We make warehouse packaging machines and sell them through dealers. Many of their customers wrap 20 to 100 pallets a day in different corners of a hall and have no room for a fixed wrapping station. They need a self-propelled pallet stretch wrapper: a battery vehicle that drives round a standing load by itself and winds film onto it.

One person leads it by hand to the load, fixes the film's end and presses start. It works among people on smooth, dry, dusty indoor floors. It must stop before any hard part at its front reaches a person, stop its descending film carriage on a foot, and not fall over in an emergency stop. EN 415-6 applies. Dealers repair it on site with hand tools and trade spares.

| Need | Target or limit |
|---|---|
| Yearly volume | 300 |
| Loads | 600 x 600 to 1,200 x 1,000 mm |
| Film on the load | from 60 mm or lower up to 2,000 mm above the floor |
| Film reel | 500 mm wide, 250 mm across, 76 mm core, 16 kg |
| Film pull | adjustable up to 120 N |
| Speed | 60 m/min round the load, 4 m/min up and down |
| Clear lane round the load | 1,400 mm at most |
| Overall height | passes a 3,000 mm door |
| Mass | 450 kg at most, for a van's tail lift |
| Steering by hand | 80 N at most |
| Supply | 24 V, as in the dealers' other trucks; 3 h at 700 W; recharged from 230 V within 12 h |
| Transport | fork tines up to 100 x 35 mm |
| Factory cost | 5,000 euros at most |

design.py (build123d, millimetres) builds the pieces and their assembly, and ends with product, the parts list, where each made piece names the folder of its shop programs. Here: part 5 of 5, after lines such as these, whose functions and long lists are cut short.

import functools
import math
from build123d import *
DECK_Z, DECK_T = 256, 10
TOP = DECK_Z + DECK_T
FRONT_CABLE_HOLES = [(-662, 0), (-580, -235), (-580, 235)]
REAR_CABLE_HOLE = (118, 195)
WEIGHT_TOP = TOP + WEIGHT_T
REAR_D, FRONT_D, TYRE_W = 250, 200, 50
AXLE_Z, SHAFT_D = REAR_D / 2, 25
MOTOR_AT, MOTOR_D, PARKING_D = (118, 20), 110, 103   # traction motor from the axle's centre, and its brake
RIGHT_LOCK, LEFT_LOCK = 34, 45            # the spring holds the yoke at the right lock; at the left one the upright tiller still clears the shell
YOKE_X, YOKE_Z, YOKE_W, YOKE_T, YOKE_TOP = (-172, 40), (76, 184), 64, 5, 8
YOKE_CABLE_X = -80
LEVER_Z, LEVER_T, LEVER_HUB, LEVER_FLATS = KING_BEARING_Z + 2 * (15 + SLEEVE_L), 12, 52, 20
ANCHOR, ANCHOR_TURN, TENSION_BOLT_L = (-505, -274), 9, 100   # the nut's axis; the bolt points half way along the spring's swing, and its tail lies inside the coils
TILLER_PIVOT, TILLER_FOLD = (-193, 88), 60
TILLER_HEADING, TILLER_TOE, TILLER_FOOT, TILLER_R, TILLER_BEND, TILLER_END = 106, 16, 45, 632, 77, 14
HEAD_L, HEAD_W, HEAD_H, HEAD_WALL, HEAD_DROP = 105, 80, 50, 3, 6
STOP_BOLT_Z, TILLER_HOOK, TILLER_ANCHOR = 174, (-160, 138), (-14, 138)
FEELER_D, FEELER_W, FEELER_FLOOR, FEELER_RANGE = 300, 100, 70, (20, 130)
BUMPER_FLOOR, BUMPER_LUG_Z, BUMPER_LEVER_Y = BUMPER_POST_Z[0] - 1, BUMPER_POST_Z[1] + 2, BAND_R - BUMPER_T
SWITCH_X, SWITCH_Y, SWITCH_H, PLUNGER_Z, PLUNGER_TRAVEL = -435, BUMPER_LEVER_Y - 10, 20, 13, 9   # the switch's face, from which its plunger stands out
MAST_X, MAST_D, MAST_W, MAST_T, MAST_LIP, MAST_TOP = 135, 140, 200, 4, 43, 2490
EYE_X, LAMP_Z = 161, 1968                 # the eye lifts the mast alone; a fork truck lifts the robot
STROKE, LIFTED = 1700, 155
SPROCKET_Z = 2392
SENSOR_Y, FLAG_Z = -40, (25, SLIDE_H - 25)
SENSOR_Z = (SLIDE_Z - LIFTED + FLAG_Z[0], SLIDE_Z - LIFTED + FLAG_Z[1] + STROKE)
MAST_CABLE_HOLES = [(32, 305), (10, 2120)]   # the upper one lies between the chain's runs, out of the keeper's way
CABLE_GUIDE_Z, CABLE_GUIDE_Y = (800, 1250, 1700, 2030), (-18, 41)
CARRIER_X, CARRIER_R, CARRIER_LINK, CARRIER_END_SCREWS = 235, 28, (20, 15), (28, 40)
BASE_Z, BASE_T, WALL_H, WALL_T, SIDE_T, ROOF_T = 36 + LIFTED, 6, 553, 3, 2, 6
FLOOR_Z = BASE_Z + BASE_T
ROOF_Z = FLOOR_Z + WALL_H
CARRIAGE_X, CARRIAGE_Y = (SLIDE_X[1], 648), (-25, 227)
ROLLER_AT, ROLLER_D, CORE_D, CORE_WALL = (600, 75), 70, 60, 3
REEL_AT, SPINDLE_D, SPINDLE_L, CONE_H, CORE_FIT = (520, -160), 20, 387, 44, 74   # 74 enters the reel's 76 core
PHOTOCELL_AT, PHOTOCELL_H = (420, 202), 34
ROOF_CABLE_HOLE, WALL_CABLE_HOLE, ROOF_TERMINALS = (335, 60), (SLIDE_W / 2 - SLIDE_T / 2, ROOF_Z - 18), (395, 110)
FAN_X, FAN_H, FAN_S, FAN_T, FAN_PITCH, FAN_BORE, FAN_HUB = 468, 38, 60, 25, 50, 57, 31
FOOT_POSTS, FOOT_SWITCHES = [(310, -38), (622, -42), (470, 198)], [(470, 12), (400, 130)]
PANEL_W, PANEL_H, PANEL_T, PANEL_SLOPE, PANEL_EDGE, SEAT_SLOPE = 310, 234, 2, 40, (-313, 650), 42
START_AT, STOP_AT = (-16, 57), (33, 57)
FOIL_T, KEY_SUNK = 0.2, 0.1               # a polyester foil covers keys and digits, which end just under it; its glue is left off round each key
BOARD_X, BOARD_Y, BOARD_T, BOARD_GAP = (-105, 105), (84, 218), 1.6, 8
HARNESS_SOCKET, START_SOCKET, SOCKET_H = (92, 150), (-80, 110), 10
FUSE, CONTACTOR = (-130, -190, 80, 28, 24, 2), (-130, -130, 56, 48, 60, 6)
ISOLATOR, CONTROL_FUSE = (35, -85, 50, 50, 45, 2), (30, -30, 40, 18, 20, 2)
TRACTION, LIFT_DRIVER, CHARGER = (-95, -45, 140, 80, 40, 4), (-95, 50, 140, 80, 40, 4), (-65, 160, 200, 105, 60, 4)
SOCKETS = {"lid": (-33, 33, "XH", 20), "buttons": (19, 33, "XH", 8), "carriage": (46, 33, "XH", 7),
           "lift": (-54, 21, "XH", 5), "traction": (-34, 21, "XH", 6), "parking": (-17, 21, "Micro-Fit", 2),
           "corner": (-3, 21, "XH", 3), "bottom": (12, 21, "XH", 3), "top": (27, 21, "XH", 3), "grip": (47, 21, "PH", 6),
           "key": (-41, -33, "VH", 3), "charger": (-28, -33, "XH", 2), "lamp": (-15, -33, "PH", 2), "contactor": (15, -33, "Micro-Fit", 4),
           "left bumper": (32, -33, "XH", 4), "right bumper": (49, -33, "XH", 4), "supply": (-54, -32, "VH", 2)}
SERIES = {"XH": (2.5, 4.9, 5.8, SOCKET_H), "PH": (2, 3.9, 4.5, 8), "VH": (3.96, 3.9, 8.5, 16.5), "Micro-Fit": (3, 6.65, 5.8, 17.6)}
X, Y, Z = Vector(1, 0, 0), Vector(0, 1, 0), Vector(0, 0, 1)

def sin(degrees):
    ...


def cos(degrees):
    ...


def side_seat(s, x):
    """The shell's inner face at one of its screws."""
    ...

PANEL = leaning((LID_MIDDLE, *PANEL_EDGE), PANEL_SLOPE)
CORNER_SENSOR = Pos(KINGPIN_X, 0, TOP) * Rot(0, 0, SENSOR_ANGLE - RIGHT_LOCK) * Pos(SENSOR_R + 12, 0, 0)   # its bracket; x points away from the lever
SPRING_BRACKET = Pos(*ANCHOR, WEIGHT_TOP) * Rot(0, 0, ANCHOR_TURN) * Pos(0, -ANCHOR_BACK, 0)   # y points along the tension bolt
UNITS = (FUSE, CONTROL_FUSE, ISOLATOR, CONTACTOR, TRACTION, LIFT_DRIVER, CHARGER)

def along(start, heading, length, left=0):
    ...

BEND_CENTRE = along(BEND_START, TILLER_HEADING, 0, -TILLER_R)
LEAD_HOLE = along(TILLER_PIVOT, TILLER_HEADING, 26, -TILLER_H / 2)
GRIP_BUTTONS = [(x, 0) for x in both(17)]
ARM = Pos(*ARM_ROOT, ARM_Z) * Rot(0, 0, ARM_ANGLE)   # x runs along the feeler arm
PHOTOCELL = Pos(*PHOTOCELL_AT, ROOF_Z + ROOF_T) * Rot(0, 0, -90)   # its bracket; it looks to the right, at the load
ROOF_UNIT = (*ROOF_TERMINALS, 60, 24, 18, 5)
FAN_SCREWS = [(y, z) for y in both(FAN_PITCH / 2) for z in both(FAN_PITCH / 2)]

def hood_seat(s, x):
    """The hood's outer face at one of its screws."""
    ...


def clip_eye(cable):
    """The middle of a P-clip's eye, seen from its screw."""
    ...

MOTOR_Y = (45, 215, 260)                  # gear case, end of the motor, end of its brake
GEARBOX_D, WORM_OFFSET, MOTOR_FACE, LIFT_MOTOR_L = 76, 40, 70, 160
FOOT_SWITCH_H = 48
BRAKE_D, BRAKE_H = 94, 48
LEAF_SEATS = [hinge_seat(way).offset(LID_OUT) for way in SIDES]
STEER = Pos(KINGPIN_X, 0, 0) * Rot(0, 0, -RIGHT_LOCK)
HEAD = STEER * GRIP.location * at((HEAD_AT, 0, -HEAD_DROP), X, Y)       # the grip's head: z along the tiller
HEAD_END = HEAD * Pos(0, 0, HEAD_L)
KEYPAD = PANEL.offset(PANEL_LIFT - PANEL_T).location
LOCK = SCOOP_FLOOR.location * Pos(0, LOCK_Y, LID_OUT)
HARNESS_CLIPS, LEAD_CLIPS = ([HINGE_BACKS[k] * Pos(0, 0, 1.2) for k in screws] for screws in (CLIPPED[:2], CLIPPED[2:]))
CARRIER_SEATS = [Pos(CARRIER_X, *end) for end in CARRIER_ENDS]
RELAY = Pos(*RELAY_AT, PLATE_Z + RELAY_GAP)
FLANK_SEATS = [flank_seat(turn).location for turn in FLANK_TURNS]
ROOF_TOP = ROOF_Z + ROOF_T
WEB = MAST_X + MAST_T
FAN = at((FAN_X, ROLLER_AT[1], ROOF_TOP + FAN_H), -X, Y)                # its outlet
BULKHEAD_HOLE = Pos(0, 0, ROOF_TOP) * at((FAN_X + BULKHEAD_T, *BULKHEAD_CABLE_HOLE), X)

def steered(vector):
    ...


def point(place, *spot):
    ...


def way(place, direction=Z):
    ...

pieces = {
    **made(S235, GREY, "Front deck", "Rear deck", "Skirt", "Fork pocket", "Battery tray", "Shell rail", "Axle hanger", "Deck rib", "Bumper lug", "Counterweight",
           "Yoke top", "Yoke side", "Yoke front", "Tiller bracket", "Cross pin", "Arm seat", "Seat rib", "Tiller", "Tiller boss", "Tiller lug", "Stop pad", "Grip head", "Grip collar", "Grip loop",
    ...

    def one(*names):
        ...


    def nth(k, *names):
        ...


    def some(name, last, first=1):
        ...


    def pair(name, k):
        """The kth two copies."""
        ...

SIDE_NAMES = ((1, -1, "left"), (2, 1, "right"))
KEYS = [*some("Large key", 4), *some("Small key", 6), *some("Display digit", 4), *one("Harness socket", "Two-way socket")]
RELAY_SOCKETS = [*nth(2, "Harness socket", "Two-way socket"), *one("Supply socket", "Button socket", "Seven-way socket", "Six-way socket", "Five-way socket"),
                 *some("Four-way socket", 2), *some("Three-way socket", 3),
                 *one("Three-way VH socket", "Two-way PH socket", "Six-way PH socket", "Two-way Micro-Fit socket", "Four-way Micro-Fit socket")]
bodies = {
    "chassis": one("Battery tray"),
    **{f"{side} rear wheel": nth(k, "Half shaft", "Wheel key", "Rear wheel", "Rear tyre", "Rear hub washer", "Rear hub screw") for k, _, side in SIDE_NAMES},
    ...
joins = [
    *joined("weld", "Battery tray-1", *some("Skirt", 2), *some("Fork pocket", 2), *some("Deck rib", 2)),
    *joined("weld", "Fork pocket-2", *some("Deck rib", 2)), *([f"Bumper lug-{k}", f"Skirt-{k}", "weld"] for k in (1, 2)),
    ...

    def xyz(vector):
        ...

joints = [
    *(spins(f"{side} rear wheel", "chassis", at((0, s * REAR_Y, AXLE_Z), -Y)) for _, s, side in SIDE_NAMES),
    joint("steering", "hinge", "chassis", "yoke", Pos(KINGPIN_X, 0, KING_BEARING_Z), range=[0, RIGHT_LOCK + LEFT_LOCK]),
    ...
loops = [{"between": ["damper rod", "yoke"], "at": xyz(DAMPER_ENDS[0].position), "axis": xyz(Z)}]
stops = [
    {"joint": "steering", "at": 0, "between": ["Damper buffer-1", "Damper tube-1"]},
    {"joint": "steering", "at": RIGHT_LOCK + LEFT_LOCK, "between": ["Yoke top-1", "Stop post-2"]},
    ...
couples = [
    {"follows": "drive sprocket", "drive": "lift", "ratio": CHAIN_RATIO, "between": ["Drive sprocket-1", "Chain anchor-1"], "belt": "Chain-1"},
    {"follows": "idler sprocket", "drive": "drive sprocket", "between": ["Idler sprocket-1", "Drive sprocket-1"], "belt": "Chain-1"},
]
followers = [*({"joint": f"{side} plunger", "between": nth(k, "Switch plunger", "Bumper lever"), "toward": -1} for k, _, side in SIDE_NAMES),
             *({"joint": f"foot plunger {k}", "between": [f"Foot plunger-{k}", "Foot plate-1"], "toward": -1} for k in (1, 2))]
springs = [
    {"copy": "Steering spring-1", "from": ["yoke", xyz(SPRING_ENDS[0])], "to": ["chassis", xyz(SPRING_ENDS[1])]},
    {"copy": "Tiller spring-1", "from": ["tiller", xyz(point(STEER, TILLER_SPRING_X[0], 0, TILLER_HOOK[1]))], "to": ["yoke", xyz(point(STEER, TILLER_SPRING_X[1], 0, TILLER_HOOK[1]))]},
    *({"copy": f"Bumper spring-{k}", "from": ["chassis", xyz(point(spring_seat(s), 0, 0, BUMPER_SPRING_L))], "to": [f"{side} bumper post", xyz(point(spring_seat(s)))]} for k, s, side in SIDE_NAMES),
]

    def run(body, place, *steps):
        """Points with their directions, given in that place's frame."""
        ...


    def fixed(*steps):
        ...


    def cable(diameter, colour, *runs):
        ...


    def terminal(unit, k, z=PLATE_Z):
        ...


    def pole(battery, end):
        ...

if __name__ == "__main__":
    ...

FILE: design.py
    def plug(name):
        x, y, series, _ = SOCKETS[name]
        return point(RELAY, x, y, BOARD_T + SERIES[series][3])

    def arch(start, end, height):
        """Up from one terminal, over at that height and down onto another."""
        across = Vector(end.X - start.X, end.Y - start.Y)
        radius = min(across.length / 2, height - max(start.Z, end.Z))
        crown = [Vector(p.X, p.Y, height) + across.normalized() * r for p, r in ((start, radius), (end, -radius))]
        rise = [Vector(p.X, p.Y, height - radius) for p in (start, end)]
        steps = [(start, Z), (rise[0], Z), (crown[0], across), (crown[1], across), (rise[1], -Z), (end, -Z)]
        return [step for k, step in enumerate(steps) if k == 0 or (step[0] - steps[k - 1][0]).length > 1]

    def sag(start, end, depth):
        """An arch upside down: from one point down to that height and up to another."""
        flipped = arch(*(Vector(p.X, p.Y, -p.Z) for p in (start, end)), -depth)
        return [tuple(Vector(v.X, v.Y, -v.Z) for v in step) for step in flipped]

    def jumper(diameter, colour, start, end, height):
        return cable(diameter, colour, fixed(*arch(start, end, height)))

    def into_mast(start, height, y, z, radius):
        """From a terminal through the mast's lower grommet, and up the inside of its web."""
        down = Vector(MAST_X - 8 - radius, y, z + radius)
        return [*arch(start, down, height), ((MAST_X - 8, y, z), X), ((WEB_MIDDLE, y, z), X), ((WEB_MIDDLE + radius, y, z + radius), Z), ((WEB + 12, y, z + 160), Z)]

    def in_guides(y, *heights):
        return [((WEB + 12, y, z), Z) for z in heights]

    def out_of_mast(y, z, radius):
        return [*in_guides(y, *CABLE_GUIDE_Z[2:]), ((WEB_MIDDLE + radius, y, z - radius), Z), ((WEB_MIDDLE, y, z), -X), ((MAST_X - 4, y, z), -X)]

    def to_switch(s, start):
        """Over the steering spring, down the counterweight's notch and back under the fork pocket."""
        (x, y), end = FRONT_CABLE_HOLES[1 + (s > 0)], s * (SWITCH_Y - 10)
        return [*arch(start, Vector(x, y, WEIGHT_TOP), 520), ((x, y, 220), -Z), ((x + 40, y, 180), X), ((SWITCH_X - 30, y, 180), X), ((SWITCH_X, y, 150), -Z),
                ((SWITCH_X, end, 70), -Z), ((SWITCH_X, end, BUMPER_FLOOR + SWITCH_H), -Z)]

    def under_spring(start, y, height):
        """Forward between the counterweights, below the steering lever."""
        return [*arch(start, Vector(-400, y, 350), height), ((-430, y, 320), -X), ((-610, y, 320), -X)]

    def to_flank(diameter, colour, start, seat, depth):
        return cable(diameter, colour, fixed(*arch(start, point(seat, 0, 0, -depth - 50), 445)[:-2]), run("chassis", seat, ((0, 0, -depth - 10), Z), ((0, 0, -depth), Z)))

    def over_hinge(diameter, clips):
        """Through the shell's clip, a slack bow that reaches round the shell's edge to the open lid, and the lid's clip."""
        eye, bend = clip_eye(diameter), 3.5 * diameter
        (lid_leg, shell_leg), inward = (point(clip, *(eye + (-8 - bend, 0, bend))) for clip in clips), way(clips[1], Z)
        across = lid_leg - shell_leg
        return [*run("chassis", clips[1], (eye + X * 10, -X), (eye - X * 8, -X)),
                *fixed((shell_leg, inward), (shell_leg + (across + inward * across.length) / 2, across), (lid_leg, way(clips[0], -Z))),
                *run("lid", clips[0], (eye - X * 8, X), (eye + X * 10, X), (eye + (55, 45, 30), (0, 1, 0.5)))]

    def in_tiller(heading):
        x, z = along(BEND_CENTRE, heading, 0, TILLER_R)
        return (x, 0, z), (cos(heading), 0, sin(heading))

    (HOLE_Y, LOW_HOLE), (HIGH_Y, HIGH_HOLE), WEB_MIDDLE = *MAST_CABLE_HOLES, MAST_X + MAST_T / 2
    START_BACK, STOP_BACK = (Vector(*spot, PANEL_T + FOIL_T - depth) for spot, depth in ((START_AT, 42), (STOP_AT, 47)))
    MOTOR_TOP, BRAKE_Y = AXLE_Z + MOTOR_AT[1] + MOTOR_D / 2, sum(MOTOR_Y[1:]) / 2
    LEAD_IN = Vector(-sin(TILLER_HEADING), 0, cos(TILLER_HEADING))
    LEAD_AT, LEAD_UP = Vector(LEAD_HOLE[0], 0, LEAD_HOLE[1]), Vector(cos(TILLER_HEADING), 0, sin(TILLER_HEADING))
    CORNER_PLUG, WALL_HOLE_Y, WALL_HOLE_Z = (45, 0, LEVER_Z + LEVER_T / 2 - TOP), *WALL_CABLE_HOLE
    SOCKET_Z, PHOTOCELL_PLUG = -BOARD_GAP - BOARD_T - SOCKET_H, point(PHOTOCELL, 43, 0, PHOTOCELL_H)
    LOOP_TOP, LOOP_END = (point(seat, CARRIER_LINK[0] / 2, 0, 0) for seat in CARRIER_SEATS)
    LOOP = run("carriage", Pos(), *sag(Vector(LOOP_TOP.X, LOOP_TOP.Y, LOOP_END.Z), LOOP_END, LOOP_END.Z - 130)[1:])
    ROOF_HOLE, FOOT_LEADS = Vector(*ROOF_CABLE_HOLE, ROOF_TOP + 4), [Vector(*spot, BASE_Z + FOOT_SWITCH_H) for spot in FOOT_SWITCHES]

    # Rails: 24 V power from the two 110 Ah blocks in series, through the 60 A main fuse, the isolator and the 80 A contactor (16 mm2);
    #   24 V control, 1.5 A, from the isolator by a short 10 mm2 link to the 3 A control fuse, then by 1 mm2 to the relay board and the key switch; 5 V, 0.3 A, from the logic board's regulator;
    #   230 V, 2 A, from the inlet in the flank to the class II charger, which gives 12 A to the fused side of the battery (10 mm2).
    # Traction motor (21 A, its 63 A peak limited to 31 A): traction driver, by a 2 x 6 mm2 cable through the rear deck.
    # Parking brake (1 A): the traction driver's brake output, through a contact of each stop relay, by a 2 x 0.75 mm2 cable from the relay board.
    # Lift motor (14 A, limited to 28 A): lift driver, by a 2 x 4 mm2 cable up the mast. The worm holds the carriage.
    # Both drivers take speed and direction from the logic board, and their enable from the stop relays, by their control cables from the relay board.
    #   The grip's buttons, and all reversing, drive at 20 m/min; round the load the limit is 60 m/min.
    # Film brake (0.8 A, pulsed), warning lamp, buzzer and the stop relays' return: transistor outputs of the logic board, by the lid harness and the relay board. The fan runs with the key on.
    # Laps: the controller reads the steering angle and counts each swing out and back as a corner; the turn that it sums from angle and speed checks the count.
    # Stop circuit: the charger's inhibit contact feeds two channels, one at 24 V and one at 0 V, each through both bumper switches and the stop button to a force-guided relay that holds itself.
    #   Either relay drops the parking brake, both drivers' enable and the contactor. Start pulls them in again only if both relays and the contactor have dropped; a short between the channels drops one.
    # Foot switches: one contact of each lies in the lift driver's down-limit input, so the carriage can still rise and nothing bridges them; the logic board compares it with the other, and stops the robot.
    cables = [
        jumper(8, "black", pole(-1, 1), pole(1, -1), 323),
        jumper(8, "red", pole(-1, -1), terminal(FUSE, 0), 365),
        jumper(8, "red", terminal(FUSE, 1), terminal(ISOLATOR, 1), 395),
        jumper(8, "red", terminal(ISOLATOR, 0), terminal(CONTACTOR, 5), 400),
        jumper(8, "red", terminal(CONTACTOR, 0), terminal(TRACTION, 0), 400),
        jumper(6, "red", terminal(TRACTION, 0), terminal(LIFT_DRIVER, 0), 375),
        jumper(8, "black", pole(1, 1), terminal(TRACTION, 1), 390),
        jumper(6, "black", terminal(TRACTION, 1), terminal(LIFT_DRIVER, 1), 375),
        jumper(6, "red", terminal(CHARGER, 1), terminal(FUSE, 1), 415),
        jumper(6, "black", terminal(CHARGER, 2), terminal(LIFT_DRIVER, 1), 385),
        to_flank(7, "black", terminal(CHARGER, 0), FLANK_SEATS[1], 40),
        to_flank(5, "grey", plug("key"), FLANK_SEATS[0], 45),
        jumper(4, "grey", terminal(CHARGER, 3), plug("charger"), 410),
        jumper(6, "red", terminal(ISOLATOR, 0), terminal(CONTROL_FUSE, 0), 372),
        jumper(2.4, "red", terminal(CONTROL_FUSE, 1), plug("supply"), 384),
        jumper(2.4, "black", terminal(TRACTION, 1), plug("supply"), 375),
        *(jumper(1.8, "blue", terminal(CONTACTOR, k), plug("contactor"), 366 + 3 * k) for k in range(1, 5)),
        jumper(5, "grey", terminal(TRACTION, 3), plug("traction"), 360),
        jumper(5, "grey", terminal(LIFT_DRIVER, 3), plug("lift"), 370),
        cable(9, "black", fixed(*arch(terminal(TRACTION, 2), Vector(*REAR_CABLE_HOLE, TOP + 4) - Y * 2.5, 425), ((REAR_CABLE_HOLE[0], REAR_CABLE_HOLE[1] - 2.5, MOTOR_TOP), -Z))),
        cable(4, "black", fixed(*arch(plug("parking"), Vector(*REAR_CABLE_HOLE, TOP + 4) + Y * 4.5, 440), ((REAR_CABLE_HOLE[0], REAR_CABLE_HOLE[1] + 4.5, DECK_Z - 4), -Z),
                                ((MOTOR_AT[0], BRAKE_Y - 19, DECK_Z - 23), Y), ((MOTOR_AT[0], BRAKE_Y, DECK_Z - 42), -Z), ((MOTOR_AT[0], BRAKE_Y, MOTOR_TOP - (MOTOR_D - PARKING_D) / 2), -Z))),
        cable(8, "black", fixed(*into_mast(terminal(LIFT_DRIVER, 2), 390, HOLE_Y + 4, LOW_HOLE + 3, 25), *out_of_mast(HIGH_Y + 4, HIGH_HOLE, 25),
                                ((MAST_X - 40, HIGH_Y + 4, HIGH_HOLE + 36), Z), ((MAST_X - 40, HIGH_Y + 4, SPROCKET_Z - MOTOR_FACE - LIFT_MOTOR_L), Z))),
        cable(4, "grey", fixed(*into_mast(plug("top"), 375, HOLE_Y - 3, LOW_HOLE + 6, 18), *out_of_mast(HIGH_Y - 4, HIGH_HOLE, 18),
                               ((MAST_X - 45, -15, HIGH_HOLE), -Y), ((MAST_X - 70, SENSOR_Y, SENSOR_Z[1] - 50), Z), ((MAST_X - 70, SENSOR_Y, SENSOR_Z[1] - 20), Z),
                               ((MAST_X - 50, SENSOR_Y, SENSOR_Z[1]), X), ((MAST_X - 45, SENSOR_Y, SENSOR_Z[1]), X))),
        cable(4, "grey", fixed(*into_mast(plug("lamp"), 382, HOLE_Y - 7, LOW_HOLE, 20), *in_guides(0, CABLE_GUIDE_Z[2]), ((WEB + 22, 0, LAMP_Z - 14), Z), ((WEB + 8, 0, LAMP_Z), -X))),
        cable(4, "grey", fixed(*arch(plug("bottom"), Vector(MAST_X - 65, SENSOR_Y, SENSOR_Z[0] + 16), 368), ((MAST_X - 49, SENSOR_Y, SENSOR_Z[0]), X), ((MAST_X - 45, SENSOR_Y, SENSOR_Z[0]), X))),

        cable(6, "grey", fixed(*into_mast(plug("carriage"), 400, HOLE_Y - 1, LOW_HOLE - 6, 26), ((WEB + 12, 0, CABLE_GUIDE_Z[0] - 60), Z),
                               *arch(Vector(WEB + 12, 0, LOOP_TOP.Z + 50), LOOP_TOP + Z * 50, LOOP_TOP.Z + 100), (LOOP_TOP, -Z)), LOOP,
              run("carriage", Pos(), *arch(LOOP_END + Z * 74, Vector(CARRIER_X - 26, WALL_HOLE_Y, WALL_HOLE_Z + 18), WALL_HOLE_Z + 40), ((CARRIER_X - 8, WALL_HOLE_Y, WALL_HOLE_Z), X),
                  ((CARRIAGE_X[0] + 12, WALL_HOLE_Y, WALL_HOLE_Z), X), ((ROOF_HOLE.X, ROOF_HOLE.Y - 2, ROOF_Z - 1), Z), *arch(ROOF_HOLE - Y * 2, terminal(ROOF_UNIT, 0, ROOF_TOP), ROOF_TOP + 50))),
        cable(CARRIER_LINK[1], "black", fixed((LOOP_TOP, -Z)), LOOP),
        cable(4, "black", run("carriage", Pos(), *arch(*FOOT_LEADS, FOOT_LEADS[0].Z + 40))),
        cable(4, "black", run("carriage", Pos(), (FOOT_LEADS[1], Z), ((ROOF_HOLE.X, ROOF_HOLE.Y + 3, ROOF_Z - 60), Z), *arch(ROOF_HOLE + Y * 3, terminal(ROOF_UNIT, 1, ROOF_TOP), ROOF_TOP + 58))),
        cable(4, "grey", run("carriage", Pos(), (terminal(ROOF_UNIT, 2, ROOF_TOP), Z), (terminal(ROOF_UNIT, 2, ROOF_TOP) + (10, 14, 18), (1, 1, 0)), (PHOTOCELL_PLUG, Y))),
        cable(3, "black", run("carriage", Pos(), (terminal(ROOF_UNIT, 3, ROOF_TOP), Z), (terminal(ROOF_UNIT, 3, ROOF_TOP) + (24, 10, 24), X)),
              run("carriage", FAN, ((FAN_S / 2 + 15, 0, 17), -Z), ((FAN_S / 2, 0, 2), -X))),
        cable(4, "black", run("carriage", Pos(), (terminal(ROOF_UNIT, 4, ROOF_TOP), Z), (point(BULKHEAD_HOLE, 0, 0, -12), X), (point(BULKHEAD_HOLE, 0, 0, 4), X),
                              ((*along(ROLLER_AT, 135, BRAKE_D / 2), ROOF_TOP + BRAKE_H - 2), (1, -1, 0)))),
        cable(4, "grey", fixed(*under_spring(plug("corner"), -113, 430)),
              run("chassis", CORNER_SENSOR, (Vector(CORNER_PLUG) + (18, 0, -20), Z), (Vector(CORNER_PLUG) + (2, 0, 0), -X), (CORNER_PLUG, -X))),
        *(cable(5, "grey", fixed(*to_switch(s, plug(f"{side} bumper")))) for _, s, side in SIDE_NAMES),
        cable(4, "grey", fixed(*under_spring(plug("grip"), 85, 435), ((FRONT_CABLE_HOLES[0][0], 35, 320), -Y), ((*FRONT_CABLE_HOLES[0], 285), -Z), ((*FRONT_CABLE_HOLES[0], DECK_Z - 3), -Z)),
              run("yoke", STEER, ((YOKE_CABLE_X, 0, YOKE_Z[1] + YOKE_TOP), -Z), ((YOKE_CABLE_X, 0, YOKE_Z[1]), -Z), ((YOKE_CABLE_X + 14, 18, TILLER_HOOK[1]), -Z),
                  ((-75, 10, 100), (-2, -1, -3)), ((-115, 0, 80), -X), ((-155, 0, 104), (-5, 0, 4))),   # beside the spring, and a slack loop between the heels
              run("tiller", STEER, (LEAD_AT - LEAD_IN * 4, LEAD_IN), (LEAD_AT + LEAD_IN, LEAD_IN), (LEAD_AT + LEAD_IN * 15 + LEAD_UP * 14, LEAD_UP),
                  *(in_tiller(TILLER_HEADING - TILLER_BEND * k / 6) for k in range(1, 7))),
              run("tiller", HEAD, ((0, HEAD_DROP, TILLER_END), Z), ((*GRIP_BUTTONS[0], HEAD_L - 40), Z), ((*GRIP_BUTTONS[0], HEAD_L - 27), Z))),
        cable(3, "grey", run("tiller", HEAD_END, *sag(*(Vector(*spot, -27) for spot in GRIP_BUTTONS), -44))),
        cable(10, "grey", fixed((plug("lid"), Z), ((-60, -90, 480), (-1, 1, 0.5)), ((-300, 150, 600), (0, 1, 1))), over_hinge(10, HARNESS_CLIPS),
              run("lid", KEYPAD, ((HARNESS_SOCKET[0], HARNESS_SOCKET[1] + 190, SOCKET_Z - 130), (0, -1, 1)), ((HARNESS_SOCKET[0], HARNESS_SOCKET[1] + 45, SOCKET_Z - 50), -Y),
                  ((*HARNESS_SOCKET, SOCKET_Z - 5), Z), ((*HARNESS_SOCKET, SOCKET_Z), Z))),
        cable(6, "grey", fixed((plug("buttons"), Z), ((-10, -90, 480), (-1, 1, 0.5)), ((-180, 225, 595), (0, 1, 2))), over_hinge(6, LEAD_CLIPS),
              run("lid", KEYPAD, ((HARNESS_SOCKET[0] + 50, HARNESS_SOCKET[1] + 190, SOCKET_Z - 130), (0, -1, 1)), (STOP_BACK + (0, 30, -35), -Y), (STOP_BACK - Z * 5, Z), (STOP_BACK, Z))),
        *(cable(3, "grey", run("lid", KEYPAD, *sag(START_BACK, end, -70))) for end in (STOP_BACK, Vector(*START_SOCKET, SOCKET_Z))),
    ]

    # ------------------------------------------------------------ order of assembly

    def put(copies, direction=None, travel=0):
        step = {"put": [copies] if isinstance(copies, str) else list(copies)}
        return {**step, "from": xyz(direction), "travel": travel} if direction else step

    def led(copies, *moves):
        return {**put(copies), "path": [xyz(move) for move in moves]}

    def group(name, *steps):
        return {"group": name, "steps": list(steps)}

    def sided(step):
        """The steps for the left side, then those for the right."""
        return [each for k, s, _ in SIDE_NAMES for each in step(k, s)]

    def bearing(name, k, direction, travel=60):
        return put(nth(k, f"{name} outer ring", f"{name} inner ring"), direction, travel)

    def wheel(name, k, parts, inward, outward):
        return group(name, put(parts), bearing("Hub", 2 * k - 1, inward), put(f"Wheel spacer-{k}", outward, 80), bearing("Hub", 2 * k, outward))

    AHEAD, RIGHTWARD, OUT_OF_PANEL, ALONG_GRIP, OUT_OF_LOCK = steered(-X), steered(Y), PANEL.z_dir, way(HEAD), way(LOCK)
    OFF_LID, OFF_SHELL = (seat.z_dir for seat in LEAF_SEATS)
    order = [
        put("Battery tray-1"), put(some("Fork pocket", 2), Z, 100),
        *sided(lambda k, s: [put(f"Skirt-{k}", s * Y, 60)]), put(some("Bumper lug", 2), -X, 200),
        put(one("Front deck", "Rear deck"), Z, 60), put([*some("Shell rail", 2), *some("Stop post", 2)], Z, 100), put([*some("Axle hanger", 2), *some("Deck rib", 2)], -Z, 280),
        put(some("Deck grommet", 4), Z, 100), put(some("Counterweight", 2), Z, 120), put(some("Counterweight bolt", 4), -Z, 260),

        group("axle", put([*one("Axle case", "Traction motor", "Parking brake"), *some("Half shaft", 2)]), put(some("Wheel key", 2), Z, 120)),
        put("@axle", -Z, 260), put(some("Axle saddle", 2), -Z, 120), put(some("Saddle bolt", 4), -Z, 130),
        *sided(lambda k, s: [put(nth(k, "Rear wheel", "Rear tyre"), s * Y, 80), put(f"Rear hub washer-{k}", s * Y, 40), put(f"Rear hub screw-{k}", s * Y, 50)]),

        *(step for k, s, side in SIDE_NAMES for step in (
            group(f"post {k}", put(f"Bumper post-{k}"), put(f"Bumper lever-{k}", X, 40), put(f"Bumper pin-{2 * k - 1}", -Z, 40), put(f"Bumper pin-{2 * k}", Z, 40)),
            group(f"switch {k}", put(f"{side.capitalize()} switch bracket-1"), put([f"Bumper bush-{2 * k - 1}", f"Bumper stop-{k}"], Z, 60), put(f"@post {k}", Z, 60),
                  put(nth(k, "Bumper switch", "Switch plunger"), -s * Y, 60), put(pair("Switch screw", k), Z, 200)),
            put(f"Bumper bush-{2 * k}", -Z, 200), put(f"@switch {k}", -Z, 200), put(nth(k, "Skirt screw", "Bumper screw"), s * Y, 70),
            *(led(copy, -s * Y * 70, -Z * 60) for copy in nth(k, "Bumper spring", "Bumper washer", "Bumper nut")))),

        group("housing", put("Kingpin housing-1"), bearing("Kingpin", 1, -Z), put("Kingpin sleeve-1", Z, 80), bearing("Kingpin", 2, Z)),
        put("@housing", Z, 120), put(some("Housing screw", 4), Z, 120),
        wheel("feeler wheel", 3, one("Feeler rim", "Feeler tyre"), -Z, Z),
        group("feeler", put("Feeler arm-1"), put(some("Arm sleeve", 3), Z, 60), put("Feeler block-1", way(STEER * ARM, X), 100), put("Feeler pin-1", -Z, 260), put("Feeler cap-1", Z, 30), put("Feeler cap screw-1", Z, 60),
              put("Feeler clamp screw-1", way(STEER * ARM, X), 50), put("@feeler wheel", -Z, 100), put("Hub washer-3", -Z, 60), put("Hub screw-3", -Z, 70)),
        group("yoke", put("Yoke top-1"), put("Kingpin-1", Z, 60), put(some("Yoke side", 2), -Z, 40), put("Yoke front-1", AHEAD, 60), put("Tiller bracket-1", -Z, 80), put(one("Front axle", "Cross pin"), RIGHTWARD, 300),
              put("Arm seat-1", RIGHTWARD, 160), put(some("Seat rib", 2), way(STEER * ARM, X), 160), put("Yoke grommet-1", Z, 40), put("Tiller spring-1", AHEAD, 220),
              group("stop", put("Stop bolt-1"), put("Stop nut-1", -AHEAD, 60)), put("@stop", AHEAD, 100),
              *sided(lambda k, s: [wheel(f"front wheel {k}", k, nth(k, "Front wheel", "Front tyre"), -s * RIGHTWARD, s * RIGHTWARD), put(f"@front wheel {k}", s * RIGHTWARD, 80),
                                   put(f"Hub washer-{k}", s * RIGHTWARD, 20), put(f"Hub screw-{k}", s * RIGHTWARD, 30)]),
              put("@feeler", Z, 200), put(some("Arm washer", 3), Z, 220), put(some("Arm bolt", 3), Z, 260)),
        put("@yoke", -Z, 380), put("Kingpin sleeve-2", Z, 80), put("Steering lever-1", Z, 60), put("Kingpin washer-1", Z, 40), put("Kingpin bolt-1", Z, 60),
        group("damper", put(one("Damper tube", "Damper rod")), put("Damper buffer-1", Z, 40)),
        put(some("Damper post", 2), Z, 60), put("@damper", Z, 60), *(put(some(name, 2), Z, 60) for name in ("Damper washer", "Damper screw")),
        *(put(copy, Z, 80) for copy in one("Spring post", "Spring washer", "Spring screw", "Spring bracket")), put(some("Spring bracket screw", 2), Z, 80),
        # The spring is hooked on slack; the tension bolt then draws it up, and is locked to the bracket and the barrel nut.
        put(some("Tension lock nut", 2), Z, 60), put("Barrel nut-1", Z, 60), put("Steering spring-1", Z, 100), put("Tension bolt-1", -way(SPRING_BRACKET, Y), TENSION_BOLT_L + 10),
        group("corner sensor", put("Corner sensor bracket-1"), put("Corner sensor-1", way(CORNER_SENSOR, X), 80), put("Sensor nut-1", -way(CORNER_SENSOR, X), 40), put("Sensor nut-2", way(CORNER_SENSOR, X), 80)),
        put("@corner sensor", Z, 180), put(some("Corner bracket screw", 2), Z, 200),

        group("slide", put("Slide plate-1"), put(some("Slide cheek", 2), -X, 40), put([*some("Sensing plate", 2), "Chain anchor-1"], -X, 80), put("Cable tab-1", Z, 240), put(some("Slide dowel", 2), X, 40),
              put("Energy chain end-2", Z, 240), put(pair("Chain end screw", 2), X, 80),
              *sided(lambda k, s: [*(put(pair(name, k), s * Y, 50) for name in ("Slider shim", "Slider")), *(put(some(name, 4 * k, 4 * k - 3), s * Y, 70) for name in ("Slider washer", "Slider screw"))])),
        group("idler sprocket", put("Idler sprocket-1"), bearing("Sprocket", 1, X), put("Idler stud-1", -X, 60), put("Idler end washer-1", X, 30), put("Idler end screw-1", X, 40)),
        group("gear motor", put(one("Lift gearbox", "Lift motor", "Lift shaft")), put("Sprocket key-1", Y, 100)),
        group("cap floor", put("Cap floor-1"), put(pair("Cap nut", 1), -X, 10)),
        group("cap", put("Cap top-1"), put(pair("Cap nut", 2), -X, 140), put("Mast cap-1", -Z, 60)),
        group("mast head", put("Mast head-1"), put("Lifting eye-1", Z, 40), put("Eye nut-1", -Z, 80)),
        group("mast", put("Mast foot-1"), put("Mast-1", Z, 40), put([*some("Cable guide", len(CABLE_GUIDE_Z)), *one("Cable arm", "Guard lug")], X, 180),
              put("Energy chain end-1", X, 80), put(pair("Chain end screw", 1), X, 80), put(some("Buffer", 2), Z, MAST_TOP),
              put(some("Mast grommet", 2), -X, 80), put(["Warning lamp-1", *some("Proximity sensor", 2)], -X, 100), put(["Lamp nut-1", "Sensor nut-3", "Sensor nut-5"], X, 180), put(["Sensor nut-4", "Sensor nut-6"], -X, 80),
              led("@idler sprocket", X * 20, Z * 60, X * 160), put("Idler stud washer-1", -X, 80), put("Idler stud bolt-1", -X, 100), put("Draw bolt-1", -Z, 90),
              put("@slide", Z, MAST_TOP), put(some("Top stop screw", 2), -X, 80), led(some("Top stop nut", 2), X * 20, Z * 120), put("@gear motor", -X, 160), put(some("Gearbox screw", 4), X, 200),
              put("@cap floor", -X, 160), put(pair("Cap screw", 1), X, 200), put("Drive sprocket-1", X, 160), put("Sprocket set screw-1", Z, 100),
              {"put": ["Chain-1"], "in_place": "threaded"}, put("Chain keeper-1", X, 160), put(some("Keeper screw", 2), X, 160),
              put("Chain guard-1", Z, MAST_TOP), put("@mast head", Z, 120), put(some("Mast head screw", 2), -X, 140), put(some("Guard screw", 4), X, 40),
              put("@cap", -X, 160), put(pair("Cap screw", 2), X, 200)),
        put("@mast", Z, 200), put(some("Mast bolt", 6), Z, 200),

        *(group(f"idler {k}", put(f"Idler roller-{k}"), bearing("Idler", 2 * k - 1, -Z, 30), put(f"Idler axle-{k}", Z, WALL_H + 20), bearing("Idler", 2 * k, Z, 30),
                put(f"Idler spacer-{2 * k - 1}", -Z, 20), put(f"Idler spacer-{2 * k}", Z, 20)) for k in (1, 2, 3)),
        group("brake roller", put("Roller core-1"), put("Roller foot-1", -Z, 40), put("Roller head-1", Z, 40), put("Roller cover-1", Z, WALL_H + 80), bearing("Roller", 1, -Z, 30), bearing("Roller", 2, Z, 90)),
        group("fan", put("Fan bracket-1"), put("Wall grommet-2", X, 40), put(one("Fan", "Fan rotor"), -X, 40), put(some("Fan screw", 4), X, 40),
              *(led(f"Fan nut-{k}", -X * 10, math.copysign(30, y) * Y) for k, (y, _) in enumerate(FAN_SCREWS, 1))),
        *(group(f"foot switch {k}", put(nth(k, "Foot switch", "Foot plunger")), put(f"Foot switch nut-{k}", -Z, 40)) for k in (1, 2)),
        group("foot plate", put("Foot plate-1"), put(some("Foot post", 3), -Z, 40)),
        group("roof", put("Carriage roof-1"), put(some("Hood tab", 4), Z, 40), put("Side lug-1", -Z, 40), *sided(lambda k, s: [led(pair("Hood nut", k), -way(hood_seat(s, 0).location) * 10, Z * 40)]),
              put(one("Film brake", "Film brake rotor"), Z, 60), put("Bearing cup-1", -Z, 40), put(some("Brake screw", 3), -Z, 50), put("@fan", Z, 80), put(some("Fan bracket screw", 2), Z, 80),
              put("Roof grommet-1", Z, 70), put("Carriage terminals-1", Z, 70), put(some("Carriage terminal screw", 2), Z, 70),
              put("Photocell bracket-1", Z, 70), put(some("Photocell bracket screw", 2), Z, 80), put("Photocell-1", Y, 100), put("Photocell nut-1", Y, 70), led("Photocell nut-2", -Y * 60, Z * 60)),
        group("carriage", put("Carriage base-1"), put("Carriage wall-1", Z, 40), put("Carriage side-1", -Y, 240),
              put("Wall grommet-1", X, 400), *(put(f"@foot switch {k}", Z, WALL_H + 40) for k in (1, 2)),
              put("Roller stub-1", Z, WALL_H + 20), put("Stub screw-1", -Z, 50), put(some("Carriage post", 3), Z, WALL_H + 20), put(some("Post screw", 3), -Z, 50),
              *(put(f"@idler {k}", Z, WALL_H + 20) for k in (1, 2, 3)), put(some("Axle screw", 3), -Z, 50), put("@brake roller", Z, WALL_H + 20),
              put("@foot plate", -Z, 50), *(put(some(name, 3), Z, 700) for name in ("Foot washer", "Foot screw")),
              put("@roof", Z, 80), put([*some("Post screw", 6, 4), *some("Axle screw", 6, 4)], Z, 100), put("Side screw-1", -Y, 240), put("Hood-1", Z, 100),
              *sided(lambda k, s: [put(pair(name, k), way(hood_seat(s, 0).location), 240) for name in ("Hood washer", "Hood screw")]),
              put("Reel spindle-1", Z, 700), put("Spindle screw-1", -Z, 50),
              *(put(copy, Z, 700) for copy in one("Reel lining", "Reel base", "Reel collar")), put("Collar set screw-1", X, 160),
              *(put(copy, Z, 320) for copy in one("Reel cone", "Cone washer", "Cone screw"))),
        put("@carriage", X, 60), put(some("Carriage screw", 4), X, 400),

        group("relay board", put("Relay board-1"), put(RELAY_SOCKETS, Z, 30)),
        group("electrics", put("Electrics plate-1"), put(some("Relay standoff", 6), -Z, 40), put("@relay board", Z, 40), put(some("Relay board screw", 6), Z, 40),
              put(one("Main fuse", "Control fuse", "Isolator", "Contactor", "Traction driver", "Lift driver", "Charger"), Z, 80), put(some("Unit screw", 2 * len(UNITS)), Z, 100)),
        put("@electrics", Z, 200), put(some("Plate screw", 4), Z, 200),
        *(group(f"strap {k}", put(f"Battery strap-{k}"), put(f"Battery pad-{k}", -Z, 30)) for k in (1, 2)),
        put("Battery mat-1", Z, 450), put(some("Battery", 2), Z, 450), *(put(f"@strap {k}", Z, 200) for k in (1, 2)), put(some("Strap screw", 4), Z, 200),

        group("board", put("Logic board-1"), put(KEYS[:-2], OUT_OF_PANEL, 30), put(KEYS[-2:], -OUT_OF_PANEL, 30)),
        group("keypad", put("Keypad panel-1"), put(some("Standoff", 8), OUT_OF_PANEL, 30), put("Keypad foil-1", OUT_OF_PANEL, 30), put("Keypad gasket-1", -OUT_OF_PANEL, 30),
              put("@board", -OUT_OF_PANEL, 40), put(some("Board screw", 8), -OUT_OF_PANEL, 40),
              put(one("Start button", "Start cap"), OUT_OF_PANEL, 70), put(one("Stop button", "Stop head"), OUT_OF_PANEL, 80), put(some("Button nut", 2), -OUT_OF_PANEL, 80)),
        group("lid", put("Lid-1"), put("Lid doubler-1", -OFF_LID, 480),
              put(some("Panel washer", 4), OUT_OF_PANEL, 200), put("@keypad", OUT_OF_PANEL, 200), put(some("Panel screw", 4), OUT_OF_PANEL, 200), put(some("Panel nut", 4), -OUT_OF_PANEL, 400),
              put(one("Lock body", "Lock barrel"), OUT_OF_LOCK, 160), put("Lock nut-1", -OUT_OF_LOCK, 640),
              *(put(nth(k, "Hinge fixed leaf", "Hinge lid leaf"), OFF_LID, 160) for k in (1, 2)), put(some("Hinge screw", 4), OFF_LID, 160),
              *(put(copies, -OFF_LID, 480) for copies in (some("Hinge washer", 4), one("Harness clip", "Lead clip"), some("Hinge nut", 4)))),
        group("cover", put("Shell-1"), led("Shell doubler-1", -OFF_SHELL * 200, -Z * 480),
              put(one("Key switch", "Switch key"), way(FLANK_SEATS[0]), 80), put("Mains inlet-1", way(FLANK_SEATS[1]), 80),
              *(led(f"Flank nut-{k}", -way(seat) * 60, -Z * 300) for k, seat in enumerate(FLANK_SEATS, 1)),
              put(some("Hinge packer", 2), OFF_SHELL, 200), put("@lid", Z, 480), put(some("Packer screw", 4), OFF_SHELL, 200),
              *(led(copies, -OFF_SHELL * 200, -Z * 480) for copies in (some("Hinge washer", 8, 5), nth(2, "Harness clip", "Lead clip"), some("Hinge nut", 8, 5))),
              *(led(copy, -OUT_OF_LOCK * 60, -Z * 480) for copy in one("Lock cam", "Cam washer", "Cam screw"))),
        led("@cover", Z * 360, -X * 1100), *sided(lambda k, s: [put(some("Shell screw", 4 * k, 4 * k - 3), side_seat(s, 0).z_dir, 60)]),

        group("grip cap", put("Grip cap-1"), put(some("Drive button", 2), ALONG_GRIP, 60), put(some("Drive button nut", 2), -ALONG_GRIP, 60)),
        group("tiller", put("Tiller-1"), put("Tiller boss-1", RIGHTWARD, 80), put([*one("Tiller lug", "Stop pad"), *some("Tiller heel", 2)], -AHEAD, 700), put("Grip collar-1", ALONG_GRIP, 60), put("Grip head-1", ALONG_GRIP, 60),
              *sided(lambda k, s: [put(f"Grip loop-{k}", s * RIGHTWARD, 60)]), *sided(lambda k, s: [put(f"Tiller bush-{k}", s * RIGHTWARD, 200)]),
              put("Tiller grommet-1", -AHEAD, 700), put("@grip cap", ALONG_GRIP, 60), put(some("Grip cap screw", 2), way(HEAD, -Y), 60)),
        put("@tiller", AHEAD, 700), put("Tiller pin-1", -RIGHTWARD, 100),
        *sided(lambda k, s: [put(f"Pivot washer-{k}", s * RIGHTWARD, 30), put(f"Pivot screw-{k}", s * RIGHTWARD, 40)]),

        put("Bumper band-1", -X, 400), *sided(lambda k, s: [put(f"Band clamp-{k}", s * Y, 40), put(some("Band screw", 4 * k, 4 * k - 3), s * Y, 50)]),
    ]

    WHEEL_SPEED, LIFT_SPEED = 458, 83         # 60 m/min on the floor, 5 m/min up the mast
    RUN = 500
    FILM = {"brake roller": 540, "idler 1": -1080, "idler 2": -1080, "idler 3": -1080, "reel base": 150, "reel cone": 150}   # the film stretches by half after the brake
    TURNS = {**FILM, "feeler wheel": -math.degrees(2 * RUN / FEELER_D), **{f"{side} front wheel": math.degrees(2 * RUN / FRONT_D) for _, _, side in SIDE_NAMES}}

    def wrapping(step, **moves):
        return {"move": {"roll": step * RUN, **{name: round(step * turn) for name, turn in TURNS.items()}, **moves}, "seconds": 1.5, "steady": True}

    product = {
        "name": "Self-propelled pallet stretch wrapper",
        "yearly": 300,
        "pieces": pieces,
        "bodies": bodies,
        "joins": joins,
        "joints": joints,
        "stops": stops,
        "loops": loops,
        "couples": couples,
        "followers": followers,
        "springs": springs,
        "cables": cables,
        "order": order,
        "rolls": {"along": [-1, 0, 0], "wheels": [[f"{side} rear wheel", f"Rear tyre-{k}"] for k, _, side in SIDE_NAMES]},
        "drives": [
            # One motor and one brake serve both wheels through the differential; each wheel is listed with half of their torque
            *({"joint": f"{side} rear wheel", "by": ["Axle case-1", f"Half shaft-{k}"], "rated": 17, "peak": 25, "speed": WHEEL_SPEED, "brake": True} for k, _, side in SIDE_NAMES),
            {"joint": "lift", "by": ["Lift gearbox-1", "Lift shaft-1"], "rated": 1100, "peak": 2200, "speed": LIFT_SPEED, "brake": True},   # no brake of its own: the worm locks itself
        ],
        "tools": [{"on": "Reel base-1", "at": [*REEL_AT, FLOOR_Z + 260], "payload_kg": 16}],
        "carries": [{"on": ["Reel base-1"], "newtons": 160}],
        "show": [
            {"move": {"steering": RIGHT_LOCK, "lift": -LIFTED}, "seconds": 0.8},
            wrapping(1, lift=STROKE / 2 - LIFTED),
            wrapping(2, lift=STROKE - LIFTED),
            wrapping(2.5, lift=0, steering=0),
            {"move": {"tiller": TILLER_FOLD, "steering": RIGHT_LOCK}, "seconds": 1},
        ],
        "spec": {"grams": 350000, "volts": 24, "watts": 700, "run_hours": 3},
    }
